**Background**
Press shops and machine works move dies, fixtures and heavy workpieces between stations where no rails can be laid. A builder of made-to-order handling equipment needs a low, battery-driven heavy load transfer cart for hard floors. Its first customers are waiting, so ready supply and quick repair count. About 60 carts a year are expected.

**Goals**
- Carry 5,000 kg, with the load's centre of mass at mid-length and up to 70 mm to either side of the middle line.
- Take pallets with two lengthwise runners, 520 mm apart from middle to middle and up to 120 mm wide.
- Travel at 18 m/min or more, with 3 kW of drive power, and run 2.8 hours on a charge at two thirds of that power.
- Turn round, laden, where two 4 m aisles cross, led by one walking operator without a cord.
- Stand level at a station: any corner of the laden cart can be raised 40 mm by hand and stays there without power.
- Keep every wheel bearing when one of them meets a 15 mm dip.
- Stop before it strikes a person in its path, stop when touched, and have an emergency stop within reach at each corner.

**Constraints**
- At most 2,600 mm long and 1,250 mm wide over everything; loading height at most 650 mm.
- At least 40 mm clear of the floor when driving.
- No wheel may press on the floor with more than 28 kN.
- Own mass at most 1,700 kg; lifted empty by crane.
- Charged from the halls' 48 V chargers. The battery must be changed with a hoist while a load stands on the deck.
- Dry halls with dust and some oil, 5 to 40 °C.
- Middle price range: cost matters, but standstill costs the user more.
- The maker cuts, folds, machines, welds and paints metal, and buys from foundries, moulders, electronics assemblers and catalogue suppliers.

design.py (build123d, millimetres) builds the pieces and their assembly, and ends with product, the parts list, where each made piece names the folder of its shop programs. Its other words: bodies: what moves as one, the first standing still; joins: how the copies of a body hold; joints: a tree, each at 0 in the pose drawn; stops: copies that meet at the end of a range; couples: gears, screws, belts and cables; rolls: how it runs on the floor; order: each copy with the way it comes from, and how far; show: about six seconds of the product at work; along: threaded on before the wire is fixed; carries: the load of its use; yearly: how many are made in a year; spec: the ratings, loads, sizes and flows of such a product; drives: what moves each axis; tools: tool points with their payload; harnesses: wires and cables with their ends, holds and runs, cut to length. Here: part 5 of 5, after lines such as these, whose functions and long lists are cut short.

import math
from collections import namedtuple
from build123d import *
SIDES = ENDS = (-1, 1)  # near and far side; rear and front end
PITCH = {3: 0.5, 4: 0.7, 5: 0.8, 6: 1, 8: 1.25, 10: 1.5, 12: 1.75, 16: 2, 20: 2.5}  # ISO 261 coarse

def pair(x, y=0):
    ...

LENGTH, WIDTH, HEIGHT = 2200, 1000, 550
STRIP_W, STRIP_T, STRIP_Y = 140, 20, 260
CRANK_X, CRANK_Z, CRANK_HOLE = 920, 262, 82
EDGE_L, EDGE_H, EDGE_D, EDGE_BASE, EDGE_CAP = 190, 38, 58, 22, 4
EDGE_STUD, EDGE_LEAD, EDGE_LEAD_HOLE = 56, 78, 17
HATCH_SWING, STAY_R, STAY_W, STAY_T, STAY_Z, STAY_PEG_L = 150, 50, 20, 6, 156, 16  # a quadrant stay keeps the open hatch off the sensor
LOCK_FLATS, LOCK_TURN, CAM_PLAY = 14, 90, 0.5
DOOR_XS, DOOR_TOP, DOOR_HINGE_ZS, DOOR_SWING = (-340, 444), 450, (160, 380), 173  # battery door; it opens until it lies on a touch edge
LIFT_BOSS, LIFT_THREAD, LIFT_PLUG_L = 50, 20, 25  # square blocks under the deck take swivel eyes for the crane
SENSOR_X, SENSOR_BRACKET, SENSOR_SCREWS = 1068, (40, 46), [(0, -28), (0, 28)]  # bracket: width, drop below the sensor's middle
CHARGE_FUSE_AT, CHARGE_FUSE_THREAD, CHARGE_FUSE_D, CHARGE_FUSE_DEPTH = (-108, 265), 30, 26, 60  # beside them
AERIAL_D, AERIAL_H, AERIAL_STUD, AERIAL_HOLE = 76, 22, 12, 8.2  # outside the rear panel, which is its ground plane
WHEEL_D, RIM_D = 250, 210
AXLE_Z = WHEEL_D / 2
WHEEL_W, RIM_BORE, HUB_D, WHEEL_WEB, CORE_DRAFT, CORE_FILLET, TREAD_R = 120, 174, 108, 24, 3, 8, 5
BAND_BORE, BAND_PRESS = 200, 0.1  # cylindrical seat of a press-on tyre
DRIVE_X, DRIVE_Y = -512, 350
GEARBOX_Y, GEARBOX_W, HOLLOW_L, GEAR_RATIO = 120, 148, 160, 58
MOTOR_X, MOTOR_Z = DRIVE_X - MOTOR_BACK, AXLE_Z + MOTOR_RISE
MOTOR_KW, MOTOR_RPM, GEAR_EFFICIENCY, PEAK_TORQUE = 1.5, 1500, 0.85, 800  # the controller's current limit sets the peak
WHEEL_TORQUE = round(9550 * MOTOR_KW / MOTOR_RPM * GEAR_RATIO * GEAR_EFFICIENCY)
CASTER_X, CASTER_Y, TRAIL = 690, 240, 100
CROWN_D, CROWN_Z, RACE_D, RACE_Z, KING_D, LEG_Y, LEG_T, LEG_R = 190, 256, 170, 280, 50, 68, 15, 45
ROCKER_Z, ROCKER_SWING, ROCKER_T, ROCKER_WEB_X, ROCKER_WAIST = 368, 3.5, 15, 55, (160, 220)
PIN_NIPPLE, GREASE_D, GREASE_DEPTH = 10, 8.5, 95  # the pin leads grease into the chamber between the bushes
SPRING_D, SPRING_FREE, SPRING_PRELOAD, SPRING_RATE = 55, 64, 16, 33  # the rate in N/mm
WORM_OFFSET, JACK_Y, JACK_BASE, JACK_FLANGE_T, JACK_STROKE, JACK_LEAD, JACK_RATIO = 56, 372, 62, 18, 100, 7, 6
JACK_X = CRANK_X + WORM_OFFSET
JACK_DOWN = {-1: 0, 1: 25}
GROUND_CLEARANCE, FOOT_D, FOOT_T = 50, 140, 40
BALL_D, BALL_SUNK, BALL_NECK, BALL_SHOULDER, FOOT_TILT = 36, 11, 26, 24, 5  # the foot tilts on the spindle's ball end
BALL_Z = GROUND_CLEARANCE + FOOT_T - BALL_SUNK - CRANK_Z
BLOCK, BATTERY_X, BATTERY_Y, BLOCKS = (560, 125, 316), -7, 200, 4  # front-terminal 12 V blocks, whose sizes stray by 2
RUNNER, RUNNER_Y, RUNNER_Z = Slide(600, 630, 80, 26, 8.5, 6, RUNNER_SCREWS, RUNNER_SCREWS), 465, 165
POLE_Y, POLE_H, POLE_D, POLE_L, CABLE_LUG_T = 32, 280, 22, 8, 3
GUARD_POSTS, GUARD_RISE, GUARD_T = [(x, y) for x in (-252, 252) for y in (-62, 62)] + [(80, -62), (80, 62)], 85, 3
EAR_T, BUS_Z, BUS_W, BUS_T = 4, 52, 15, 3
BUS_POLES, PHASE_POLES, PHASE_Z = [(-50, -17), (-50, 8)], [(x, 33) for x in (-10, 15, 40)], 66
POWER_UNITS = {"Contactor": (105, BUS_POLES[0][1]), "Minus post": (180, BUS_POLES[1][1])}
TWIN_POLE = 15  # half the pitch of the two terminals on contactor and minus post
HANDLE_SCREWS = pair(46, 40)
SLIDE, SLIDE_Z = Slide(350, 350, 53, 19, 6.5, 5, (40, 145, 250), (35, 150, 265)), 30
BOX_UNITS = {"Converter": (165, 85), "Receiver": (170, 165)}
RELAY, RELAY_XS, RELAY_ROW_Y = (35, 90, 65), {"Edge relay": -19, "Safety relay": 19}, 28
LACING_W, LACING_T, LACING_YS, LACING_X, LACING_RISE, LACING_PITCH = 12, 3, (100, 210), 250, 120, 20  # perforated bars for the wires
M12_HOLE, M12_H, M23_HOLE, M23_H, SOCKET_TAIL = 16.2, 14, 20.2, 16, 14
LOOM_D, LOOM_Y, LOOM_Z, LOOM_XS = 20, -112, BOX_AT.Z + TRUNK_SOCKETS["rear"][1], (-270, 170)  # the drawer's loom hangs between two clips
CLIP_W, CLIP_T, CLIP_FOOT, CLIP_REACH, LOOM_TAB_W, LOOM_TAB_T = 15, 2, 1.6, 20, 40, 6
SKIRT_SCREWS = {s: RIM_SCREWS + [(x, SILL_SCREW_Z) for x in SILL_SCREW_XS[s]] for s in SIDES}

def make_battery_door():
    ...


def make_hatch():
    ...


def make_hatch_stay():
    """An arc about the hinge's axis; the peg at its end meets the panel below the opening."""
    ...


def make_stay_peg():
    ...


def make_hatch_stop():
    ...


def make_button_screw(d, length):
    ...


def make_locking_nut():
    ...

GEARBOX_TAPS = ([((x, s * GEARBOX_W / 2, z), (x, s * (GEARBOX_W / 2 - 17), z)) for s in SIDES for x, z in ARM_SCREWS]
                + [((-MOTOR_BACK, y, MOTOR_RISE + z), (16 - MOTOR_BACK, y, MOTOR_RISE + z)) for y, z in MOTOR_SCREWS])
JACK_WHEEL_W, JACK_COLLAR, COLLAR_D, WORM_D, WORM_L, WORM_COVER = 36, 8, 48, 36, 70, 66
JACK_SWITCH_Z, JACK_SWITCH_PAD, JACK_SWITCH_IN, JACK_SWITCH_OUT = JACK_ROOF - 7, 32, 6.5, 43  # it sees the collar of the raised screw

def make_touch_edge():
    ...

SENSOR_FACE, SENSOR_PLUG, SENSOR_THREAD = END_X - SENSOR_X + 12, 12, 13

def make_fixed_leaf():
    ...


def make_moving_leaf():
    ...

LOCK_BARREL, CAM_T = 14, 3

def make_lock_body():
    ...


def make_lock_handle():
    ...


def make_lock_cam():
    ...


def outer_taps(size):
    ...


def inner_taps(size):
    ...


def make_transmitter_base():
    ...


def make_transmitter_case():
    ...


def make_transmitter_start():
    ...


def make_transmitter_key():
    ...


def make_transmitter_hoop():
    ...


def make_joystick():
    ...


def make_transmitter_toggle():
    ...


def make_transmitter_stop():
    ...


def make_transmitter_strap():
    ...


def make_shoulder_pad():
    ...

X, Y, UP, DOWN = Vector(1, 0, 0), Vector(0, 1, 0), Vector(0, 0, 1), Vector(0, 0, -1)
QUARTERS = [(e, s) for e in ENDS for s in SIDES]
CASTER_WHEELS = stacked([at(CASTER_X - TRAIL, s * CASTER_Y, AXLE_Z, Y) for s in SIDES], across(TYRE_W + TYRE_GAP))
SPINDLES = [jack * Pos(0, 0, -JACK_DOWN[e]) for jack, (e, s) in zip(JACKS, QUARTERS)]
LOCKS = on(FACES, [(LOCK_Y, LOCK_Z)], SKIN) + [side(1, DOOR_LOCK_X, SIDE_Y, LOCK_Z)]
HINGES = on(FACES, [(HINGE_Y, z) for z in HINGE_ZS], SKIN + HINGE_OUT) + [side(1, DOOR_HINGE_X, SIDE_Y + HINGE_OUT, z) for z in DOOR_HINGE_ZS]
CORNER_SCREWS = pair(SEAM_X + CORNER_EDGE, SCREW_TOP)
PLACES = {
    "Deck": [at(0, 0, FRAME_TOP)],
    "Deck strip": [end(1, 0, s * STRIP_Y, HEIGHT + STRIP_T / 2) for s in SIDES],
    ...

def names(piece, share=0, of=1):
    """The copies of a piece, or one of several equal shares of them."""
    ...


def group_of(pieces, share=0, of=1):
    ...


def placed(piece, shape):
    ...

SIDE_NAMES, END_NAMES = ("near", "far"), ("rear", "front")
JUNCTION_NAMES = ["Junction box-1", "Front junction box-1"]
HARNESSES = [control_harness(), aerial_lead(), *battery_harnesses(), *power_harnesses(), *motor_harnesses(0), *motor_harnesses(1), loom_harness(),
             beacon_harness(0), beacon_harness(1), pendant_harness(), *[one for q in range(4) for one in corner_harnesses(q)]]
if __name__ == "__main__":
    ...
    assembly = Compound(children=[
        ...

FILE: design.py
        *placed("Touch edge", make_touch_edge()),  # Touch edge
        *placed("Edge nut", make_locking_nut()),  # Edge nut
        *placed("Hatch", make_hatch()),  # Hatch
        *placed("Hatch stay", make_hatch_stay()),  # Hatch stay
        *placed("Stay peg", make_stay_peg()),  # Stay peg
        *placed("Battery door", make_battery_door()),  # Battery door
        *placed("Hatch stop", make_hatch_stop()),  # Hatch stop
        *placed("Fixed leaf", make_fixed_leaf()),  # Fixed leaf
        *placed("Moving leaf", make_moving_leaf()),  # Moving leaf
        *placed("Lock body", make_lock_body()),  # Lock body
        *placed("Lock handle", make_lock_handle()),  # Lock handle
        *placed("Lock cam", make_lock_cam()),  # Lock cam
        *placed("Cam screw", make_button_screw(5, 8)),  # Cam screw
        *placed("Transmitter base", make_transmitter_base()),  # Transmitter base
        *placed("Transmitter case", make_transmitter_case()),  # Transmitter case
        *placed("Transmitter hoop", make_transmitter_hoop()),  # Transmitter hoop
        *placed("Joystick", make_joystick()),  # Joystick
        *placed("Transmitter toggle", make_transmitter_toggle()),  # Transmitter toggle
        *placed("Transmitter stop", make_transmitter_stop()),  # Transmitter stop
        *placed("Transmitter start", make_transmitter_start()),  # Transmitter start
        *placed("Transmitter key", make_transmitter_key()),  # Transmitter key
        *placed("Transmitter strap", make_transmitter_strap()),  # Transmitter strap
        *placed("Shoulder pad", make_shoulder_pad()),  # Shoulder pad
    ])

ORANGE, BLACK, IVORY, BLUE, RED, ZINC, BRIGHT = "#ffa200 paint", "#1b1b1d paint", "#f1f1ec paint", "#2b3cd6 paint", "#e5281c plastic", "zinc steel", "steel"
OLIVE = "#8d8f4e plastic"
S235, S355, C45, DC01, PU = "mild steel S235", "structural steel S355", "steel C45", "steel DC01", "polyurethane rubber"
MADE = [
    (S235, ORANGE, ["Deck", "Deck strip", "Long beam", "Cross beam", "Outrigger", "Side channel", "End channel", "Lifting boss", "Skirt tab",
                    "Corner tab", "Skirt post", "End rail", "Drive pad", "Rocker pad", "Rocker stop", "Jack cheek", "Jack plate", "Floor hanger",
                    "Side sill", "Cross sill", "Sill tab", "Floor plate", "Socket post", "Loom post", "Rear bulkhead", "Front bulkhead",
                    "Beacon plate", "Sensor bracket", "Tie bar", "Loom bar", "Cable bow", "Corner", "Near skirt", "Far skirt", "Rear panel",
                    "Front panel", "Hatch", "Hatch stay", "Stay peg", "Hatch stop", "Battery door", "Stop plate"]),
    (S235, BLACK, ["Cradle top", "Inner cheek", "Outer cheek", "Cradle rib", "Arm lug", "Torque arm", "Battery tray", "Tray grip",
                   "Plug plate", "Strap block", "Battery strap", "Strap angle", "Battery rail", "Slide bracket", "Cable tray"]),
    (S355, BLACK, ["Rocker plate", "Rocker web", "Rocker top", "Rocker boss", "Spring peg", "Rocker hanger"]),
    (C45, BLACK, ["Bearing housing", "Floating housing", "Hub cover", "Seal cover", "Jack foot"]),
    (C45, BRIGHT, ["Shaft sleeve", "Rocker pin"]),
    (C45, ZINC, ["Crank stub", "Arm spacer"]),
    (S235, ZINC, ["End washer", "Keeper plate", "Foot keeper", "Lacing bar"]),
    ("phosphor bronze", "bronze", ["Rocker bush"]),
    ("alloy steel 42CrMo4", BRIGHT, ["Drive shaft"]),
    ("cast iron", "#9c9a96 paint", ["Drive core"]),
    ("rubber EPDM", "black rubber", ["Battery mat"]),
    ("foam", "black rubber", ["Strap pad"]),
    (DC01, IVORY, ["Box shell", "Box front", "Box back", "Box lid"]),
    (S235, IVORY, ["Loom tab"]),
    ("aluminium 5052-H32", "aluminium", ["Mounting plate", "Power plate"]),
    ("PC", "clear", ["Power guard"]),
    ("copper", "tin", ["Plus bar", "Minus bar"]),
    ("FR4", "green plastic", ["Logic board"]),
]


def thread(d, a, b, male=False, pitch=None):
    """A thread between two points, or between two heights on the Z axis."""
    a, b = [(0, 0, p) if isinstance(p, (int, float)) else p for p in (a, b)]
    return {"male": male, "d": d, "pitch": pitch or PITCH[d], "from": a, "to": b}


def tapped(d, points, z0, z1, male=False):
    return [thread(d, (x, y, z0), (x, y, z1), male) for x, y in points]


def bought(name, finish, material, grams, threads=()):
    return {"bought": name, "finish": finish, "material": material, "grams": grams, "threads": list(threads)}


GEARBOX = f"helical-bevel gearbox {GEAR_RATIO}:1, 820 Nm, hollow shaft 40, input IEC 90 B5"
MOTOR = "brushless DC brake motor 48 V 1.5 kW 1500 rpm, IEC 90 B5, spring-applied brake 24 V 14 Nm with lockable hand release, Hall encoder"
JACK = ("worm gearbox screw jack SWL 5, 50 kN, 6:1, keyed self-locking lead screw Tr40x7 with ball end 36, guide tube with bronze bush, "
        "worm shortened and cross-drilled, port for a limit switch")
CASTER = "twin-wheel swivel castor 2 x 250 x 60, crowned polyurethane, 2700 kg, sealed bearings, grease nipple"
TYRE = f"press-on tyre {WHEEL_D}/{WHEEL_W}-{BAND_BORE}, cast polyurethane 95 Shore A bonded to a steel band, 3000 kg"
HEAVY_SLIDE = f"over-travel heavy slide {RUNNER.high} x {RUNNER.length}, stroke {RUNNER.stroke}, locking in and out, 400 kg a pair"
CHARGE_SOCKET = "shrouded charging socket 2-pole 80 V 80 A, female contacts, finger-safe IP2X, keyed, twin minus terminal, with cap"
FUSE_HOLDER = "covered fuse holder with ANL fuse 80 V 100 A"
BOX_SLIDE, HINGE, CAM_LOCK = "full-extension locking drawer slide 53 x 350, 120 kg a pair", "weld-on cranked hinge 60", "flush handle quarter-turn cam lock"
SENSOR = "multi-beam laser distance switch 24 V, flat fan of 90 degrees, settable from 0.3 to 3 m, PNP, on while the way is clear, IP66"
BEACON = "warning beacon with sounder 24 V 3 W"
METER, KEY_SWITCH, RADIO = "battery meter 48 V, 52 mm", "key switch 22 mm, 60 V 6 A", "radio transmitter 433 MHz with two joysticks and strap"
DEVICE_THREAD = [thread(22, 0, -16, True, 1)]
BOUGHT = {
    # Screws with no lock washer or locking nut take medium thread-locker, which is not drawn
    **{piece: {"bought": size, "finish": ZINC} for size, pieces in {
        "ISO7380 M8x12": ["Skirt screw", "Panel screw"], "ISO7380 M5x10": ["Stop plate screw", "Slide screw"], "ISO7380 M5x12": ["Plate screw"],
        "ISO7380 M3x6": ["Lid screw", "Board screw"], "ISO7380 M5x8": ["Cam screw", "Bulkhead screw"], "ISO7380 M6x16": ["Runner screw"],
        "ISO4762 M4x8": ["Fuse screw"], "ISO4762 M4x16": ["Sensor screw"],
        "ISO4762 M4x10": ["Beacon screw", "Junction screw", "Inlet screw", "Socket screw", "Unit screw", "Power unit screw", "Guard screw",
                          "Handle screw", "Lacing screw"],
        "ISO4762 M6x10": ["Clip screw", "Bracket screw", "Cable tray screw"], "ISO4762 M6x12": ["Bar screw"], "ISO4762 M6x16": ["Power plate screw"],
        "ISO4762 M8x12": ["Strap screw"], "ISO4762 M8x16": ["Rail screw"], "ISO4762 M8x20": ["Cover screw", "Keeper screw"],
        "ISO4762 M8x40": ["Foot screw"], "ISO4762 M8x45": ["Housing screw"], "ISO4762 M10x25": ["Motor screw", "Lug screw"],
        "ISO4762 M16x40": ["Jack bolt"],
        "ISO4017 M8x16": ["Pole bolt"], "ISO4017 M10x25": ["Arm screw"], "ISO4017 M16x50": ["End bolt"], "ISO4017 M16x40": ["Cradle bolt"],
        "ISO4017 M16x55": ["Caster bolt"], "ISO4017 M16x110": ["Hanger bolt"], "ISO4017 M20x130": ["Arm bolt"], "ISO7089 M20": ["Arm washer"],
        "ISO4032 M16": ["Caster nut"], "ISO7040 M5": ["Edge nut"], "ISO4035 M16x1.5": ["M16 nut"], "ISO4035 M20x1.5": ["M20 nut"],
        "ISO4035 M8x1": ["Aerial nut"], "CLINCH M3": ["Lid nut"], "ISO2338 12x30": ["Cradle dowel"]}.items() for piece in pieces},
    **dict.fromkeys(["Cradle washer", "Caster washer", "Hanger washer", "End lock washer"],
                    bought("wedge-locking washer pair DIN 25201 M16", ZINC, "steel", 7)),
    "Lifting plug": bought("polyamide set screw M20x25, hexagon socket 10", "black plastic", "PA6", 7, [thread(LIFT_THREAD, 0, -LIFT_PLUG_L, True)]),
    "Wheel key": bought("parallel key DIN 6885 A 16x10x110", BRIGHT, C45, 133),
    "Gear key": bought("parallel key DIN 6885 A 12x8x100", BRIGHT, C45, 73),
    "Stub pin": bought("spring pin ISO 8752 5x30", "blackened steel", "spring steel", 3),
    "Shaft locknut": bought("self-locking slotted locknut M45x1.5", BRIGHT, "steel", 120, [thread(45, 0, 10, pitch=1.5)]),
    "Shaft seal": bought("radial shaft seal DIN 3760 A 60x75x8", "black rubber", "rubber NBR", 20),
    "Grease nipple": bought("grease nipple DIN 71412 A M6", "brass", "brass", 4, [thread(6, 0, -4.5, True)]),
    "Pin nipple": bought("grease nipple DIN 71412 A M10", "brass", "brass", 10, [thread(PIN_NIPPLE, 0, -7.5, True)]),
    "Wheel bearing inner": bought("spherical roller bearing 22210, 50x90x23", BRIGHT, "bearing steel 100Cr6", 360),
    "Wheel bearing outer": bought("spherical roller bearing 22210, 50x90x23", BRIGHT, "bearing steel 100Cr6", 250),
    "Tread": bought(TYRE, OLIVE, PU, 2100),
    "Tread band": bought(TYRE, "#9c9a96 paint", "steel", 3000),
    "Caster head": bought(CASTER, BLACK, "steel", 7500),
    "Caster seal": bought(CASTER, "black rubber", "rubber NBR", 40),
    "Caster fork": bought(CASTER, BLACK, "steel", 10500),
    "Caster nipple": bought(CASTER, "brass", "brass", 4),
    "Caster hub": bought(CASTER, "#9c9a96 paint", "cast iron", 8500),
    "Caster tyre": bought(CASTER, OLIVE, PU, 1000),
    "Rocker spring": bought(f"cellular polyurethane spring {SPRING_D} x {SPRING_FREE} free, 350 kg/m3, {SPRING_RATE} N/mm, push fit on a 20 peg",
                            "#d9c27a plastic", PU, 47),
    "Arm bush": bought("bonded rubber bush 20x50x70 between two steel sleeves", ZINC, "steel", 400),
    "Gearbox case": bought(GEARBOX, "#4a5a6a paint", "cast iron", 22000, [thread(10, a, b) for a, b in GEARBOX_TAPS]),
    "Gearbox output": bought(GEARBOX, BRIGHT, "steel", 5000),
    "Gearbox input": bought(GEARBOX, BRIGHT, "steel", 900),
    "Motor housing": bought(MOTOR, BLACK, "aluminium", 4500),
    "Motor stator": bought(MOTOR, "copper", "steel", 8500),
    "Motor rotor": bought(MOTOR, BRIGHT, "steel", 5500),
    "Motor brake": bought(MOTOR, ZINC, "steel", 3400),
    "Hall encoder": bought(MOTOR, "black plastic", "PA6", 200),
    "Jack housing": bought(JACK, BLUE, "ductile iron", 14500,
                           [thread(12, *[(-x, 0, JACK_SWITCH_Z) for x in (JACK_SWITCH_PAD, COLLAR_D / 2 + 1)], pitch=1)]),
    "Jack worm": bought(JACK, BRIGHT, "steel", 820),
    "Jack wheel": bought(JACK, "bronze", "phosphor bronze", 1000),
    "Jack screw": bought(JACK, BRIGHT, "steel", 2600),
    "Jack bush": bought(JACK, "bronze", "phosphor bronze", 310),
    "Jack switch": bought("inductive proximity switch M12x1, 24 V, PNP, with locknut", "nickel", "brass", 30, [thread(12, 0, -JACK_SWITCH_IN, True, 1)]),
    "Touch edge": bought("safety touch edge 190, wired through, with two M5 studs and M8 plug", "#232326 plastic", "aluminium", 380,
                         tapped(5, pair(EDGE_STUD), 0, -10, True)),
    "Distance sensor": bought(SENSOR, "#d4141a plastic", "ABS", 140, tapped(4, SENSOR_SCREWS, 0, SENSOR_THREAD)),
    "Sensor window": bought(SENSOR, "black plastic", "PC", 2),
    "Beacon base": bought(BEACON, "#77787a plastic", "ABS", 180),
    "Beacon lens": bought(BEACON, "#3c0808 plastic", "PC", 90),
    "Junction box": bought("passive junction box IP67, wired for the rear: M23 and 13 x M12 A-coded, two of them for brakes, no pendant port, "
                           "stop and edge ports in series, 8k2 end resistor", "black plastic", "PBT-GF30", 520),
    "Front junction box": bought("passive junction box IP67, wired for the front: M23, 11 x M12 A-coded, M12 8-pole pendant port, M12 T-coded male "
                                 "power inlet 63 V, pendant, stop and edge ports in series, 8k2 end resistor", "#77787a plastic", "PBT-GF30", 520),
    **dict.fromkeys(["Cable bushing", "Aerial bushing"], bought("cable bushing 22 x 17", "black rubber", "rubber EPDM", 3)),
    "Isolator": bought("battery changeover isolator, drive - off - charge, 60 V 200 A", RED, "PA6-GF30 V0", 380),
    "Charging socket": bought(CHARGE_SOCKET, "black plastic", "PA6-GF30 V0", 220),
    "Charge contact": bought(CHARGE_SOCKET, "tin", "copper", 11),
    "Charge cap": bought(CHARGE_SOCKET, "black rubber", "rubber EPDM", 18),
    "Charge fuse": bought("touch-safe panel fuse holder M30x1.5 with fuse 14 x 51, 250 V DC 40 A", "black plastic", "PA6 V0", 90,
                          [thread(CHARGE_FUSE_THREAD, 0, -SOCKET_TAIL, True, 1.5)]),
    "Charge fuse nut": bought("ring nut M30x1.5", "black plastic", "PA6", 4, [thread(CHARGE_FUSE_THREAD, 0, 7, pitch=1.5)]),
    "M12 socket": bought("panel socket M12 8-pole, M16x1.5", "nickel", "brass", 25,
                         [thread(16, 0, -SOCKET_TAIL, True, 1.5), thread(12, M12_H, M12_H - 8, pitch=1)]),
    "Pendant cap": bought("bridging cap M12 8-pole, which closes both stop chains", "black plastic", "PA6", 10, [thread(12, 0, -7, True, 1)]),
    "M23 socket": bought("panel socket M23 19-pole, M20x1.5", "nickel", "brass", 55, [thread(20, 0, -SOCKET_TAIL, True, 1.5)]),
    "Coax socket": bought("SMA bulkhead socket with pigtail, M8x1", "nickel", "brass", 10, [thread(8, 0, -SOCKET_TAIL, True, 1)]),
    "Battery block": bought("sealed lead-acid battery 12 V 180 Ah, front terminals", "#2c2c2e plastic", "ABS", 54000,
                            [thread(8, (BLOCK[0] / 2 + POLE_L, s * POLE_Y, POLE_H), (BLOCK[0] / 2 - 8, s * POLE_Y, POLE_H)) for s in SIDES]),
    "Pole boot": bought("insulating boot for a 22 mm post", "black rubber", "rubber EPDM", 10),
    "Main fuse": bought(FUSE_HOLDER, "black plastic", "PA6-GF30 V0", 170),
    "Fuse cover": bought(FUSE_HOLDER, "clear", "PC", 17),
    "Battery plug": bought("blind-mate drawer plug 2-pole 80 V 150 A, finger-safe", "#8c9094 plastic", "PA6-GF30 V0", 120),
    "Battery socket": bought("blind-mate drawer socket 2-pole 80 V 150 A, floating 2 mm each way", "#8c9094 plastic", "PA6-GF30 V0", 120),
    **{piece: entry for kind, name, size, grams in (("Slide", BOX_SLIDE, SLIDE, (500, 380, 260)), ("Runner", HEAVY_SLIDE, RUNNER, (2800, 1700, 1600)))
       for piece, entry in {f"{kind} outer": bought(name, ZINC, "steel", grams[0], [thread(size.screw, *tap) for tap in outer_taps(size)]),
                            f"{kind} middle": bought(name, ZINC, "steel", grams[1]),
                            f"{kind} inner": bought(name, ZINC, "steel", grams[2], [thread(size.screw, *tap) for tap in inner_taps(size)])}.items()},
    "Runner lever": bought(HEAVY_SLIDE, "#1e9af0 plastic", "PA6", 8),
    "Lock-in lever": bought(BOX_SLIDE, "#1e9af0 plastic", "PA6", 8),
    "Lock-out lever": bought(BOX_SLIDE, ZINC, "steel", 20),
    **{piece: bought(f"hexagon spacer M4 x {length}, male and female", ZINC, "steel", grams, [thread(4, 0, -6, True), thread(4, length, length - 10)])
       for piece, length, grams in (("Lacing post", LACING_RISE, 39), ("Guard post", GUARD_RISE, 28))},
    "Loom clip": bought(f"rubber-lined P-clip DIN 3016, {LOOM_D} x {CLIP_W}", ZINC, "steel", 14),
    "DIN rail": bought("top-hat rail EN 60715 35 x 7.5, cut to length", ZINC, "steel", 30),
    "Safety relay": bought("safety relay 24 V 2 W, two channels, cross-fault detection, monitored reset, 3 NO 6 A, PL e", "#f2c200 plastic",
                           "PA6 V0", 220),
    "Edge relay": bought("safety edge relay 24 V 2 W, two 8k2 loops, 2 force-guided NO, PL d", "#f2c200 plastic", "PA6 V0", 190),
    "Plate standoff": {"bought": "STANDOFF M5x8"},
    "Board standoff": {"bought": "STANDOFF M3x14"},
    "Controller": bought("brushless motor controller 48 V 50 A, 65 A for 10 s, IP65, insulated case, opto-isolated command port with travel "
                         "permits, ready and tacho outputs", "aluminium", "aluminium", 1100, tapped(6, BUS_POLES, BUS_Z, BUS_Z - 12)),
    "Contactor": bought("sealed DC contactor 150 A, coil 24 V 6 W, with mirror contact and precharge resistor", "black plastic", "PBT-GF30 V0", 430,
                        tapped(6, [(-TWIN_POLE, 0)], BUS_Z, BUS_Z - 12)),
    "Minus post": bought("insulated twin terminal post 200 A with 6.3 tab", "#8a2a1c plastic", "PBT-GF30 V0", 160,
                         tapped(6, [(-TWIN_POLE, 0)], BUS_Z, BUS_Z - 12)),
    "Control fuse": bought("panel fuse holder M16x1.5 with fuse 125 V 3 A", "black plastic", "PA6 V0", 20, [thread(16, 0, -SOCKET_TAIL, True, 1.5)]),
    "Receiver": bought("radio receiver 433 MHz, 24 V 3 W, with two stop relays, start relay and RS-485", "#f2c200 plastic", "ABS", 300),
    "Converter": bought("isolated DC converter 48 V to 24 V, 120 W, 1500 V between input, output and case", "aluminium", "aluminium", 420),
    "Aerial": bought("low-profile aerial 433 MHz, M8x1 stud with SMA socket", "black plastic", "ASA", 110, [thread(8, 0, -AERIAL_STUD, True, 1)]),
    "Battery meter": bought(METER, "black plastic", "ABS", 70, [thread(52, 0, -16, True, 1.5)]),
    "Meter display": bought(METER, "#7fb3a8 plastic", "PC", 1),
    "Meter nut": bought("ring nut M52x1.5", "black plastic", "PA6", 8, [thread(52, 0, 8, pitch=1.5)]),
    "Stop button": bought("emergency stop button 22 mm, 40 mm mushroom, 2 NC, 24 V 3 A", "#f0492a plastic", "PA6", 45, DEVICE_THREAD),
    "Buzzer": bought("flashing buzzer 22 mm, 24 V 20 mA", "#b3202a plastic", "PC", 25, DEVICE_THREAD),
    "Lamp": bought("LED pilot lamp 22 mm, 24 V 20 mA", RED, "PC", 20, DEVICE_THREAD),
    "Selector": bought("selector switch 22 mm, two positions, 2 NO + 1 NC, 24 V 3 A", "black plastic", "PA6", 35, DEVICE_THREAD),
    "Return selector": bought("selector switch 22 mm, self-returning, 3 NO, 24 V 3 A", "black plastic", "PA6", 35, DEVICE_THREAD),
    "Key switch": bought(KEY_SWITCH, "chrome", "zinc", 70, DEVICE_THREAD),
    "Keys": bought(KEY_SWITCH, "nickel", "brass", 14),
    "Device nut": bought("ring nut M22x1", "black plastic", "PA6", 2, [thread(22, 0, 6, pitch=1)]),
    "Legend plate": bought("legend plate for 22 mm devices", "#3a22e0 plastic", "ABS", 1),
    "Drop handle": bought("drop handle 92, M4", "chrome", "zinc", 60, tapped(4, pair(HANDLE_SCREWS[1][0]), 0, 10)),
    "Fixed leaf": bought(HINGE, ORANGE, S235, 35),
    "Moving leaf": bought(HINGE, ORANGE, S235, 30),
    "Lock body": bought(CAM_LOCK, BLACK, "zinc", 45, [thread(16, 0, -LOCK_BARREL, True, 1.5)]),
    "Lock handle": bought(CAM_LOCK, BLACK, "zinc", 26, [thread(5, -LOCK_BARREL - CAM_T, -5)]),
    "Lock cam": bought(CAM_LOCK, ZINC, "steel", 24),
    "Transmitter base": bought(RADIO, "black plastic", "PA6", 500),
    "Transmitter case": bought(RADIO, "#ffd400 plastic", "PA6", 750),
    "Transmitter hoop": bought(RADIO, "stainless steel", "stainless steel 304", 90),
    "Joystick": bought(RADIO, "black plastic", "PA6", 90),
    "Transmitter toggle": bought(RADIO, "black plastic", "PA6", 5),
    "Transmitter stop": bought(RADIO, RED, "PA6", 10),
    "Transmitter start": bought(RADIO, "#0f9a62 plastic", "PA6", 4),
    "Transmitter key": bought(RADIO, "black plastic", "PA6", 6),
    "Transmitter strap": bought(RADIO, "black plastic", "PA6", 60),
    "Shoulder pad": bought(RADIO, "#ffb02e plastic", "PA6", 40),
}

FRAME_WELDS = [
    ("Deck-1", group_of(["Deck strip", "Long beam", "Cross beam", "Side channel", "End channel", "Lifting boss", "Rear bulkhead", "Front bulkhead"])),
    ("Cross beam-1", ["Cable bow-1"]), ("Rocker pad-1", names("Cross beam")[3:]), ("Loom bar-1", names("Cross beam")[1:4]),
    ("Floor plate-1", group_of(["Side sill", "Cross sill", "Socket post", "Loom post"])),
]
WELDS = [
    ("Rocker plate-1", names("Rocker web")), ("Rocker boss-1", names("Rocker web")), ("Box shell-1", ["Box front-1", "Box back-1"]),
    ("Box back-1", ["Loom tab-1"]), ("Battery tray-1", group_of(["Strap block", "Tray grip", "Plug plate"])),
]
# Shaft seals, bushings, pins and clinched parts are drawn without the oversize that they are sold with
PRESSED = [("Box front-1", names("Lid nut")), ("Rocker boss-1", names("Rocker bush")), ("Box shell-1", names("Plate standoff")),
           ("Mounting plate-1", names("Board standoff")), ("Rear bulkhead-1", ["Aerial bushing-1"]), ("End channel-1", ["Aerial bushing-2"])]
JOINS = [["Transmitter base-1", "Deck-1", "rests"], ["Battery mat-1", "Battery tray-1", "glue"],
         *[[copy, "Battery mat-1", "rests"] for copy in names("Battery block")], *[[copy, "DIN rail-1", "snap"] for copy in group_of(RELAY_XS)]]
SIDE_TABS, END_TABS = [names("Skirt tab")[3 * k:3 * k + 3] for k in (0, 1)], [names("Skirt tab", 3 + k, 5) for k in (0, 1)]
SILL_TABS, BULKHEAD_NAMES = [names("Sill tab")[:1], names("Sill tab")[1:]], ["Rear bulkhead-1", "Front bulkhead-1"]
HOUSING_NAMES = [f"{piece}-{n}" for n in (1, 2) for piece in ("Bearing housing", "Floating housing")]
DOORS = {"rear hatch": ("Hatch-1", "Rear panel-1"), "front hatch": ("Hatch-2", "Front panel-1"), "battery door": ("Battery door-1", "Far skirt-1")}

for k, n in enumerate((1, 2)):  # MAG fillets, stitched along the deck; the thin box is TIG welded
    FRAME_WELDS += [
        (f"Long beam-{n}", [*group_of(["Cross beam", "End channel", "Tie bar"]), *group_of(["Outrigger", "Drive pad", "Rocker stop"], k, 2),
                            *names("Jack cheek")[2 * k::4]]),
        (f"Side channel-{n}", [*group_of(["Outrigger", "Lifting boss", "Drive pad", "Floor hanger"], k, 2), *SIDE_TABS[k],
                               *group_of(["Corner tab", "Skirt post"], k, 4), *names("Jack cheek")[2 * k + 1::4]]),
        (f"End channel-{n}", [*group_of(["Beacon plate", "Sensor bracket"], k, 2), *END_TABS[k], *group_of(["Corner tab", "Skirt post"], k + 2, 4)]),
        (f"End rail-{n}", [f"Skirt post-{n}", f"Skirt post-{4 - k}", *names("Skirt post", k + 2, 4)]),
        (f"Side sill-{n}", [*names("Cross sill"), *names("Floor hanger", k, 2), *SILL_TABS[k]]),
    ]
    WELDS += [
        (f"Cradle top-{n}", group_of(["Inner cheek", "Outer cheek", "Cradle rib"], k, 2)),
        (f"Inner cheek-{n}", names("Cradle rib", k, 2)), (f"Outer cheek-{n}", names("Cradle rib", k, 2)),
        (f"Rocker top-{n}", [*names("Rocker web"), "Rocker boss-1", f"Spring peg-{n}"]), (f"Battery strap-{n}", [f"Strap angle-{n}"]),
        (f"Hatch stay-{n}", [f"Hatch-{n}", f"Stay peg-{n}"]),
    ]
    PRESSED += [
        (f"Cradle top-{n}", names("Cradle dowel", k, 2)), (f"Drive shaft-{n}", names("Wheel bearing inner", k, 2)),
        (f"Seal cover-{n}", [f"Shaft seal-{4 + n}"]), (f"Torque arm-{n}", [f"Arm bush-{n}"]), (f"Drive core-{n}", [f"Tread band-{n}"]),
        (f"Spring peg-{n}", [f"Rocker spring-{n}"]),
        (BULKHEAD_NAMES[k], names("Cable bushing")[3 * k:3 * k + 3]), (f"End channel-{n}", names("Cable bushing", 3 + k, 5)),
    ]
    JOINS.append([f"Strap pad-{n}", f"Strap angle-{n}", "glue"])
for k, n in enumerate(range(1, 5)):
    FRAME_WELDS.append((f"Jack plate-{n}", names("Jack cheek", k, 4)))
    PRESSED += [(HOUSING_NAMES[k], [f"Shaft seal-{n}"]), (f"Crank stub-{n}", [f"Stub pin-{n}"]), (f"Jack worm-{n}", [f"Stub pin-{n}"]),
                (f"Jack housing-{n}", [f"Jack bush-{n}"]), (f"Battery block-{n}", names("Pole boot", k, BLOCKS))]
for k, (leaf, panel) in enumerate(DOORS.values()):
    WELDS += [(panel, group_of(["Hatch stop", "Fixed leaf"], k, len(DOORS))), (leaf, names("Moving leaf", k, len(DOORS)))]
JOINS += [[copy, host, how] for how, pairs in (("weld", FRAME_WELDS + WELDS), ("press", PRESSED)) for host, copies in pairs for copy in copies]

PANEL_DEVICES = [*group_of(["Buzzer", "Lamp", "Selector", "Return selector"]), "Stop button-5"]
BODIES = {
    "frame": ["Deck-1"],
    "rocker": group_of(["Rocker plate", "Rocker web", "Rocker top", "Spring peg", "Rocker spring", "Rocker boss", "Rocker bush", "Caster head",
                        "Caster seal", "Caster washer", "Caster nut", "Caster bolt"]),
    "drawer": group_of(["Box shell", "Box front", "Box back", "Loom tab", "Lacing post", "Lacing bar", "Lacing screw", "Box lid", "Lid screw",
                        "Lid nut", "Plate standoff", "Mounting plate", "Plate screw", "Board standoff", "Logic board", "Board screw", *BOX_UNITS,
                        "DIN rail", *RELAY_XS, "Unit screw", "M23 socket", "M20 nut", "Coax socket", "Battery meter", "Meter display", "Meter nut",
                        "Legend plate", "Key switch", "Keys", "Drop handle", "Handle screw", "Slide inner", "Lock-in lever", "Lock-out lever"])
              + PANEL_DEVICES + names("Device nut")[4:] + names("Slide screw", 1, 2) + ["Aerial nut-1", "Loom clip-2", "Clip screw-2"],
    "battery tray": group_of(["Battery tray", "Tray grip", "Strap block", "Strap screw", "Battery mat", "Battery block", "Battery strap",
                              "Strap angle", "Strap pad", "Pole bolt", "Pole boot", "Main fuse", "Fuse cover", "Fuse screw", "Plug plate",
                              "Battery plug", "Runner inner", "Runner lever"]) + names("Socket screw", 0, 2) + names("Runner screw", 1, 2),
}


def joint(name, kind, parent, place, axis, **more):
    return {"name": name, "type": kind, "on": parent, "moves": name, "at": place, "axis": axis, **more}


JOINTS = [joint("rocker", "hinge", "frame", (CASTER_X, 0, ROCKER_Z), X, range=[-ROCKER_SWING, ROCKER_SWING], holds_by="load")]  # an uneven floor swings it
STOPS_AT, COUPLES, DRIVES, WHEELS, DRAWN_OUT = [], [], [], [], {}
for k, (door, (leaf, panel)) in enumerate(DOORS.items()):
    n, lock, swing = k + 1, f"{door} lock", HATCH_SWING if leaf in names("Hatch") else DOOR_SWING
    BODIES[door] = [leaf, f"M16 nut-{n}", *group_of(["Moving leaf", "Lock body"], k, len(DOORS))]
    BODIES[lock] = group_of(["Lock handle", "Lock cam", "Cam screw"], k, len(DOORS))
    JOINTS += [joint(door, "hinge", "frame", HINGES[2 * k].position, UP, range=[0, swing], after={lock: LOCK_TURN}),
               joint(lock, "hinge", door, LOCKS[k].position, LOCKS[k].z_axis.direction, range=[0, LOCK_TURN],
                     holds_by=[f"Lock body-{n}", f"Lock handle-{n}"])]
    STOPS_AT.append({"joint": door, "at": 0, "between": [leaf, f"Hatch stop-{n}" if leaf in names("Hatch") else "Side channel-2"]})
    if leaf in names("Hatch"):
        BODIES[door] += [f"Hatch stay-{n}", f"Stay peg-{n}"]
        STOPS_AT.append({"joint": door, "at": swing, "between": [f"Stay peg-{n}", panel]})
# The middle members are dragged along in any order, and the slides lock only when fully in or fully out
for load, kind, size, out, first in (("drawer", "Slide", SLIDE, -Y, {}),
                                     ("battery tray", "Runner", RUNNER, Y, {"battery door lock": LOCK_TURN, "battery door": DOOR_SWING})):
    stage, middles = size.stroke / 2, [f"{which} {kind.lower()}" for which in END_NAMES]
    stages = [joint(middle, "slide", "frame", PLACES[f"{kind} outer"][k].position, out, holds_by=group_of([f"{kind} outer", f"{kind} middle"], k, 2))
              for k, middle in enumerate(middles)]
    stages.append(joint(load, "slide", middles[0], stages[0]["at"], out, holds_by=[f"{kind} middle-1", f"{kind} inner-1"]))
    BODIES |= {middle: [copy] for middle, copy in zip(middles, names(f"{kind} middle"))}
    JOINTS += [one | {"range": [0, stage], "after": first | dict.fromkeys(middles[:k], stage)} for k, one in enumerate(stages)]
    STOPS_AT += [{"joint": one["name"], "at": y, "between": one["holds_by"]} for one in stages for y in (0, stage)]
    DRAWN_OUT[load] = dict.fromkeys([*middles, load], stage)
for k, (n, s, which) in enumerate(zip((1, 2), SIDES, SIDE_NAMES)):
    BODIES[f"{which} wheel"] = group_of(["Tread", "Tread band", "Drive core", "Drive shaft", "Wheel key", "Gear key", "Shaft sleeve",
                                         "Wheel bearing inner", "Shaft locknut", "Gearbox output", "End washer", "End lock washer", "End bolt"], k, 2)
    BODIES[f"{which} rotor"] = [f"Motor rotor-{n}", f"Gearbox input-{n}"]
    BODIES[f"{which} swivel"] = [f"Caster fork-{n}", f"Caster nipple-{n}"]
    JOINTS += [
        joint(f"{which} wheel", "hinge", "frame", (DRIVE_X, s * DRIVE_Y, AXLE_Z), Y),
        joint(f"{which} rotor", "hinge", "frame", (MOTOR_X, s * GEARBOX_Y, MOTOR_Z), X),
        joint(f"{which} swivel", "hinge", "rocker", (CASTER_X, s * CASTER_Y, RACE_Z), UP),
    ]
    WHEELS.append([f"{which} wheel", f"Tread-{n}"])
    for twin in (0, 1):
        wheel, share = f"{which} caster wheel {twin + 1}", 2 * k + twin
        BODIES[wheel] = group_of(["Caster tyre", "Caster hub"], share, 4)
        JOINTS.append(joint(wheel, "hinge", f"{which} swivel", CASTER_WHEELS[share].position, Y))
        WHEELS.append([wheel, BODIES[wheel][0]])
    STOPS_AT.append({"joint": "rocker", "at": s * ROCKER_SWING, "between": [f"Spring peg-{n}", f"Rocker stop-{n}"]})
    COUPLES.append({"follows": f"{which} rotor", "drive": f"{which} wheel", "ratio": GEAR_RATIO,
                    "between": [f"Gearbox input-{n}", f"Gearbox output-{n}"], "unit": True})
    DRIVES.append({"joint": f"{which} wheel", "by": [f"Motor stator-{n}", f"Motor rotor-{n}"], "rated": WHEEL_TORQUE, "peak": PEAK_TORQUE,
                   "speed": round(MOTOR_RPM * 6 / GEAR_RATIO), "brake": True})
JACK_NAMES = [f"{a} {b} jack" for a in END_NAMES for b in SIDE_NAMES]
for n, (jack, (e, s)) in enumerate(zip(JACK_NAMES, QUARTERS), 1):
    BODIES[jack], BODIES[f"{jack} nut"] = [f"Jack screw-{n}"], [f"Jack wheel-{n}"]
    BODIES[f"{jack} foot"] = group_of(["Jack foot", "Foot keeper", "Foot screw"], n - 1, 4)
    BODIES[f"{jack} crank"] = [f"Jack worm-{n}", f"Crank stub-{n}", f"Stub pin-{n}"]
    raised, lowered = -JACK_DOWN[e], JACK_STROKE - JACK_DOWN[e]  # once its foot is on the floor, the cart rises instead
    JOINTS += [
        joint(jack, "slide", "frame", (e * JACK_X, s * JACK_Y, CRANK_Z), DOWN, range=[raised, lowered],
              holds_by=[f"Jack housing-{n}", f"Jack screw-{n}"]),
        joint(f"{jack} foot", "ball", jack, SPINDLES[n - 1].position + BALL_Z * UP, UP, range=[-FOOT_TILT, FOOT_TILT], slack=True),
        joint(f"{jack} nut", "hinge", "frame", (e * JACK_X, s * JACK_Y, CRANK_Z), UP),
        joint(f"{jack} crank", "hinge", "frame", (e * CRANK_X, s * JACK_Y, CRANK_Z), e * Y),
    ]
    STOPS_AT += [{"joint": jack, "at": raised, "between": [f"Jack screw-{n}", f"Jack housing-{n}"]},
                 {"joint": jack, "at": lowered, "between": [f"Jack screw-{n}", f"Jack wheel-{n}"]}]
    COUPLES += [{"follows": f"{jack} nut", "drive": jack, "ratio": 360 / JACK_LEAD, "between": [f"Jack wheel-{n}", f"Jack screw-{n}"], "unit": True},
                {"follows": f"{jack} crank", "drive": f"{jack} nut", "ratio": JACK_RATIO, "between": [f"Jack worm-{n}", f"Jack wheel-{n}"],
                 "unit": True}]


def put(copies, way=None, travel=60):
    """A step of the order: the copies come from that way, over that distance."""
    copies = [copies] if isinstance(copies, str) else copies
    return {"put": copies} if way is None else {"put": copies, "from": way, "travel": travel}


def led_in(copies, *moves):
    """A step of the order with several straight moves, from the copies' place outward."""
    return put(copies) | {"path": moves}


def built_aside(name, steps, way, travel):
    return [{"group": name, "steps": steps}, put("@" + name, way, travel)]


def frame_steps():
    steps = [put("Deck-1"), put(names("Deck strip"), UP)]
    steps += [put(names(piece), DOWN, 200) for piece in ("Long beam", "Cross beam", "Outrigger", "Side channel", "End channel", "Lifting boss", "Rocker pad",
                                                         "Drive pad", "Rocker stop", "Jack cheek", "Tie bar", "Loom bar", "Cable bow",
                                                         "Sensor bracket", "Beacon plate", "Floor hanger")]
    steps += [put(BULKHEAD_NAMES, DOWN, 500), put(names("Jack plate"), DOWN), put(names("Skirt post"), DOWN), put(names("End rail"), DOWN)]
    steps += built_aside("floor", [put("Floor plate-1"), put(names("Side sill"), DOWN), put(names("Cross sill"), DOWN),
                                   put(["Socket post-1", "Loom post-1"], UP)], DOWN, 300)
    for k, s in enumerate(SIDES):
        steps += [put([*SILL_TABS[k], *SIDE_TABS[k], *names("Corner tab", k, 4)], s * Y),
                  put([*END_TABS[k], *names("Corner tab", k + 2, 4)], s * X)]
    return steps


def drive_steps(k):
    n, out = k + 1, SIDES[k] * Y
    steps = [put(f"Cradle top-{n}"), put(group_of(["Inner cheek", "Outer cheek"], k, 2), DOWN),
             put(names("Cradle rib", k, 2), DOWN, 400), put(names("Cradle dowel", k, 2), UP)]
    steps += built_aside(f"drive wheel {n}", [put(f"Drive core-{n}"), put([f"Tread-{n}", f"Tread band-{n}"], out, 140)], DOWN, 300)
    steps += built_aside(f"shaft {n}", [put(f"Drive shaft-{n}"), put([f"Wheel key-{n}", f"Gear key-{n}"], UP)], -out, 300)
    steps += [put(f"Shaft sleeve-{2 * n}", out, 100)]
    for hub, way in ((2 * k + 1, -out), (2 * k + 2, out)):
        steps += built_aside(f"housing {hub}", [put(HOUSING_NAMES[hub - 1]), put(f"Shaft seal-{hub}", way)], way, 260)
        steps += [put(names("Housing screw", hub - 1, 4), way), put([f"Wheel bearing inner-{hub}", f"Wheel bearing outer-{hub}"], way, 240)]
    steps += [put(f"Shaft locknut-{n}", out), put(f"Hub cover-{n}", out), put([*names("Cover screw", 2 * k + 1, 4), f"Grease nipple-{n}"], out)]
    steps += built_aside(f"seal cover {n}", [put(f"Seal cover-{n}"), put(f"Shaft seal-{4 + n}", out)], -out, 220)
    steps += [put(names("Cover screw", 2 * k, 4), -out), put(f"Grease nipple-{2 + n}", -X), put(f"Shaft sleeve-{2 * k + 1}", -out, 220)]
    steps += built_aside(f"gear motor {n}", [
        put(group_of(["Gearbox case", "Gearbox output", "Gearbox input"], k, 2)),
        *built_aside(f"torque arm {n}", [put(f"Torque arm-{n}"), put(f"Arm bush-{n}", out)], out, 60), put(names("Arm screw", k, 2), out),
        put(group_of(["Motor housing", "Motor stator", "Motor rotor", "Motor brake", "Hall encoder"], k, 2), -X, 80),
        put(names("Motor screw", k, 2), -X, 320)], -out, 220)
    steps += [put(f"End washer-{n}", -out), put(f"End lock washer-{n}", -out), put(f"End bolt-{n}", -out), put(f"Arm spacer-{n}", X, 200),
              put(f"Arm lug-{n}", -out, 150), put(names("Lug screw", k, 2), DOWN), put(f"Arm washer-{n}", -out), put(f"Arm bolt-{n}", -out, 150)]
    return built_aside(f"drive module {n}", steps, DOWN, 450) + [put(names("Cradle washer", k, 2), DOWN), put(names("Cradle bolt", k, 2), DOWN)]


def rocker_steps():
    steps = [put("Rocker plate-1"), put(names("Rocker web"), UP), put("Rocker boss-1", X, 220)]
    for n in (1, 2):
        steps += built_aside(f"spring seat {n}", [put(f"Rocker top-{n}"), put(f"Spring peg-{n}", UP)], UP, 60)
    for k, (n, e) in enumerate(zip((1, 2), ENDS)):
        steps += [put(f"Rocker bush-{n}", e * X, 80), put(f"Rocker hanger-{n}", e * X), put(f"Rocker spring-{n}", UP),
                  put(group_of([piece for piece, entry in BOUGHT.items() if entry["bought"] == CASTER], k, 2), DOWN),
                  put(names("Caster bolt", k, 2), UP)]
        steps += [led_in(names(piece, 2 * k + j, 4), DOWN * 30, way * X * 200) for piece in ("Caster washer", "Caster nut") for j, way in enumerate(ENDS)]
    steps += [put("Rocker pin-1", -X, 300), put("Pin nipple-1", -X), put("Keeper plate-1", DOWN), put(names("Keeper screw"), X)]
    return built_aside("rocker", steps, DOWN, 450) + [put(names("Hanger washer"), DOWN), put(names("Hanger bolt"), DOWN, 120)]


def corner_steps(k):
    n, (e, s) = k + 1, QUARTERS[k]
    jack = [put(group_of(["Jack housing", "Jack worm", "Jack wheel", "Jack screw", "Jack bush"], k, 4)), put(f"Crank stub-{n}", s * Y),
            put(f"Stub pin-{n}", -e * X)]
    stop = [put(f"Stop plate-{n}"), put(f"Stop button-{n}", s * Y), put(f"Device nut-{n}", -s * Y)]
    return [{"group": f"jack {n}", "steps": jack}, led_in(f"@jack {n}", DOWN * 100, -e * X * 20, DOWN * 250), put(names("Jack bolt", k, 4), DOWN, 300),
            put(f"Foot keeper-{n}", -e * X, 80), put(f"Jack foot-{n}", DOWN), put(names("Foot screw", k, 4), DOWN),
            led_in(f"Jack switch-{n}", -e * X * 125, DOWN * 350),
            *built_aside(f"stop {n}", stop, s * Y, 100), put(names("Stop plate screw", k, 4), s * Y),
            put([f"Distance sensor-{n}", f"Sensor window-{n}"], e * X), led_in(names("Sensor screw", k, 4), -e * X * 20, -s * Y * 60, e * X * 150)]


def end_steps(k):
    n, out = k + 1, ENDS[k] * X
    return [put(names("Cable bushing")[3 * k:3 * k + 3], -out, 20), put(names("Cable bushing", 3 + k, 5), out, 20),
            put([f"Beacon base-{n}", f"Beacon lens-{n}"], DOWN), put(names("Beacon screw", k, 2), DOWN),
            led_in(JUNCTION_NAMES[k], -out * 30, DOWN * 350), put(names("Junction screw", k, 2), -out)]


def slide_steps(kind, levers):
    """Both slides of a load, each screwed on from inside."""
    return [step for k, (e, lever) in enumerate(zip(ENDS, levers))
            for step in (put([*group_of([f"{kind} {member}" for member in ("outer", "middle", "inner")], k, 2), lever], e * X),
                         put(names(f"{kind} screw", k + 2, 4), -e * X))]


def drawer_steps():
    plate = [put("Mounting plate-1"), put(names("Board standoff"), DOWN), put("Logic board-1", UP), put(names("Board screw"), UP),
             put(group_of(["DIN rail", *BOX_UNITS]), UP), put(names("Unit screw"), UP, 100), put(group_of(RELAY_XS), UP),
             put(names("Lacing post"), UP), put(names("Lacing bar"), UP), put(names("Lacing screw"), UP)]
    steps = [put("Box shell-1"), put(names("Plate standoff"), DOWN), *built_aside("box front", [put("Box front-1"), put("Lid nut-1", Y)], -Y, 60),
             put("Box back-1", Y), put("Loom tab-1", Y), *slide_steps("Slide", ("Lock-in lever-1", "Lock-out lever-1"))]
    steps += [*built_aside("mounting plate", plate, UP, 220), put(names("Plate screw"), UP, 220)]
    steps += [put("Drop handle-1", -Y), put(names("Handle screw"), Y, 15), put(names("Legend plate"), -Y), put(PANEL_DEVICES, -Y),
              put(["Key switch-1", "Keys-1"], -Y),
              put(["Battery meter-1", "Meter display-1"], -Y), put([*names("Device nut")[4:], "Meter nut-1"], Y, 42),
              put(group_of(["M23 socket", "Coax socket"]), Y), put([*names("M20 nut"), "Aerial nut-1"], -Y, 16), put("Box lid-1", UP),
              put("Lid screw-1", -Y), put("Loom clip-2", UP), put("Clip screw-2", UP)]
    return [put("Loom clip-1", -Y), put("Clip screw-1", -Y), led_in(names("Slide bracket"), UP * 5, -Y * 450),
            led_in(names("Bracket screw"), UP * 30, -Y * 450), *built_aside("drawer", steps, -Y, 450),
            put(names("Slide screw", 0, 4), -X, 15), put(names("Slide screw", 1, 4), X, 15)]


def inlet_steps():
    return [put(group_of(["M12 socket", "Control fuse", "Charge fuse"]), X, 180), led_in(names("M16 nut")[len(DOORS):], -X * 45, DOWN * 350),
            led_in("Charge fuse nut-1", -X * 65, DOWN * 350), put("Isolator-1", X, 180),
            put(group_of(["Charging socket", "Charge contact", "Charge cap"]), X, 180), put(group_of(["Inlet screw", "Pendant cap"]), X)]


def cable_tray_steps():
    return [led_in("Cable tray-1", UP * 15, -X * 600, -Y * 600), led_in(names("Cable tray screw"), UP * 30, -Y * 600),
            led_in(names("Bulkhead screw"), -X * 60, -Y * 150, DOWN * 200)]


def power_steps():
    plate = [put("Power plate-1"), put(group_of(["Controller", *POWER_UNITS]), UP), put(names("Power unit screw"), UP, 100),
             put(["Plus bar-1", "Minus bar-1"], UP), put(names("Bar screw"), UP), put(names("Guard post"), UP)]
    return [put("Battery socket-1", Y), put(names("Socket screw", 1, 2), Y),
            {"group": "power plate", "steps": plate}, led_in("@power plate", UP * 30, -Y * 400), put(names("Power plate screw"), UP, 100),
            put("Power guard-1", UP), put(names("Guard screw"), UP)]


def battery_steps():
    # The tray is screwed in empty, and takes its blocks from a hoist while it is drawn out
    tray = [put("Battery tray-1"), put(group_of(["Strap block", "Tray grip"]), UP), put("Plug plate-1", X),
            *slide_steps("Runner", names("Runner lever"))]
    tray += [put("Battery plug-1", -Y), put(names("Socket screw", 0, 2), -Y), put("Main fuse-1", X), put(names("Fuse screw"), X),
             put("Battery mat-1", UP, 200), *[put(copy, UP, 350) for copy in names("Battery block")], put(names("Pole bolt"), X),
             put(group_of(["Pole boot", "Fuse cover"]), X)]
    for n in (1, 2):
        tray += built_aside(f"hold-down {n}", [put(f"Battery strap-{n}"), put(f"Strap angle-{n}", DOWN, 350), put(f"Strap pad-{n}", DOWN, 350)], UP, 350)
    return [*[led_in(rail, UP * 30, -e * X * 60, Y * 650) for rail, e in zip(names("Battery rail"), ENDS)], put(names("Rail screw"), DOWN),
            *built_aside("battery", [*tray, put(names("Strap screw"), UP)], Y, 650),
            led_in(names("Runner screw", 0, 4), -X * 20, UP * 100 - X * 45, Y * 700), put(names("Runner screw", 1, 4), X, 20)]


def door_steps(k, leaf, out):
    n, hinges = k + 1, zip(names("Fixed leaf", k, len(DOORS)), names("Moving leaf", k, len(DOORS)))
    steps = [put(f"Hatch stop-{n}", -out), put(leaf, out), *[put(list(hinge), -out) for hinge in hinges]]
    if leaf in names("Hatch"):
        steps += [put(f"Hatch stay-{n}", -out), put(f"Stay peg-{n}", DOWN)]
    return steps + [put([f"Lock body-{n}", f"Lock handle-{n}"], out), *[put(f"{piece}-{n}", -out) for piece in ("M16 nut", "Lock cam", "Cam screw")]]


def skin_steps():
    near_screws = len(SKIRT_SCREWS[-1] + CORNER_SCREWS)
    screws = [names("Skirt screw")[:near_screws], names("Skirt screw")[near_screws:], names("Panel screw", 0, 2), names("Panel screw", 1, 2)]
    steps = [put("Aerial bushing-1", X, 20), put("Aerial bushing-2", -X, 20), *[put(f"Corner-{n}", e * X + s * Y) for n, (e, s) in enumerate(QUARTERS, 1)]]
    for k, (panel, out) in enumerate((("Near skirt", -Y), ("Far skirt", Y), ("Rear panel", -X), ("Front panel", X))):
        doors = [step for j, (leaf, host) in enumerate(DOORS.values()) if host == f"{panel}-1" for step in door_steps(j, leaf, out)]
        fitted = [put(f"{panel}-1"), *doors, put(names("Touch edge", k, 4), out), put(names("Edge nut", k, 4), -out)]
        if panel == "Rear panel":
            fitted += [put("Aerial-1", out), put("Aerial nut-2", -out)]
        steps += built_aside(panel.lower(), fitted, out, 80) + [put(screws[k], out)]
    return steps


PAYLOAD_KG = 5000
product = {
    "name": "Battery trackless transfer cart, 5 t",
    "yearly": 60,
    "pieces": {**{piece: {"folder": piece.lower().replace(" ", "_"), "material": material, "finish": finish} for material, finish, pieces in MADE
                  for piece in pieces},
               **BOUGHT},
    "bodies": BODIES,
    "joins": JOINS,
    "joints": JOINTS,
    "stops": STOPS_AT,
    "couples": COUPLES,
    "drives": DRIVES,
    "tools": [{"on": "Deck-1", "at": (0, 0, HEIGHT + STRIP_T), "payload_kg": PAYLOAD_KG}],
    "carries": [{"on": names("Deck strip"), "newtons": PAYLOAD_KG * 9.81}],
    # It also steers, and turns on the spot, by running its two drive wheels at different speeds
    "rolls": {"along": X, "wheels": WHEELS},
    "harnesses": HARNESSES,
    # The frame is welded upside down and painted, then stands on trestles for the rest
    "order": [*frame_steps(), put(names("Lifting plug"), UP), *end_steps(0), *end_steps(1), *[step for k in range(4) for step in corner_steps(k)],
              *drive_steps(0), *drive_steps(1), *rocker_steps(), *inlet_steps(), *cable_tray_steps(), *power_steps(), *drawer_steps(),
              *battery_steps(), *skin_steps(), put([copy for piece, entry in BOUGHT.items() if entry["bought"] == RADIO for copy in names(piece)], UP)],
    "show": [{"move": {jack: -JACK_DOWN[e] for jack, (e, s) in zip(JACK_NAMES, QUARTERS) if JACK_DOWN[e]}, "seconds": 0.5},
             {"move": {"roll": 700}, "seconds": 2.2},
             {"move": {"roll": 300, **{f"{which} swivel": s * 180 for s, which in zip(SIDES, SIDE_NAMES)}}, "seconds": 1.3},
             {"move": {"front hatch lock": LOCK_TURN, "battery door lock": LOCK_TURN,
                       **{jack: GROUND_CLEARANCE - JACK_DOWN[e] for jack, (e, s) in zip(JACK_NAMES, QUARTERS)}}, "seconds": 0.8},
             {"move": {**DRAWN_OUT["drawer"], "front hatch": HATCH_SWING, "battery door": DOOR_SWING}, "seconds": 1},
             {"move": DRAWN_OUT["battery tray"], "seconds": 0.9}],
    "spec": {"size": [LENGTH + 2 * EDGE_D, WIDTH + 2 * EDGE_D, None], "grams": 1_500_000, "volts": 48, "watts": 3000, "run_hours": 2.8},
}
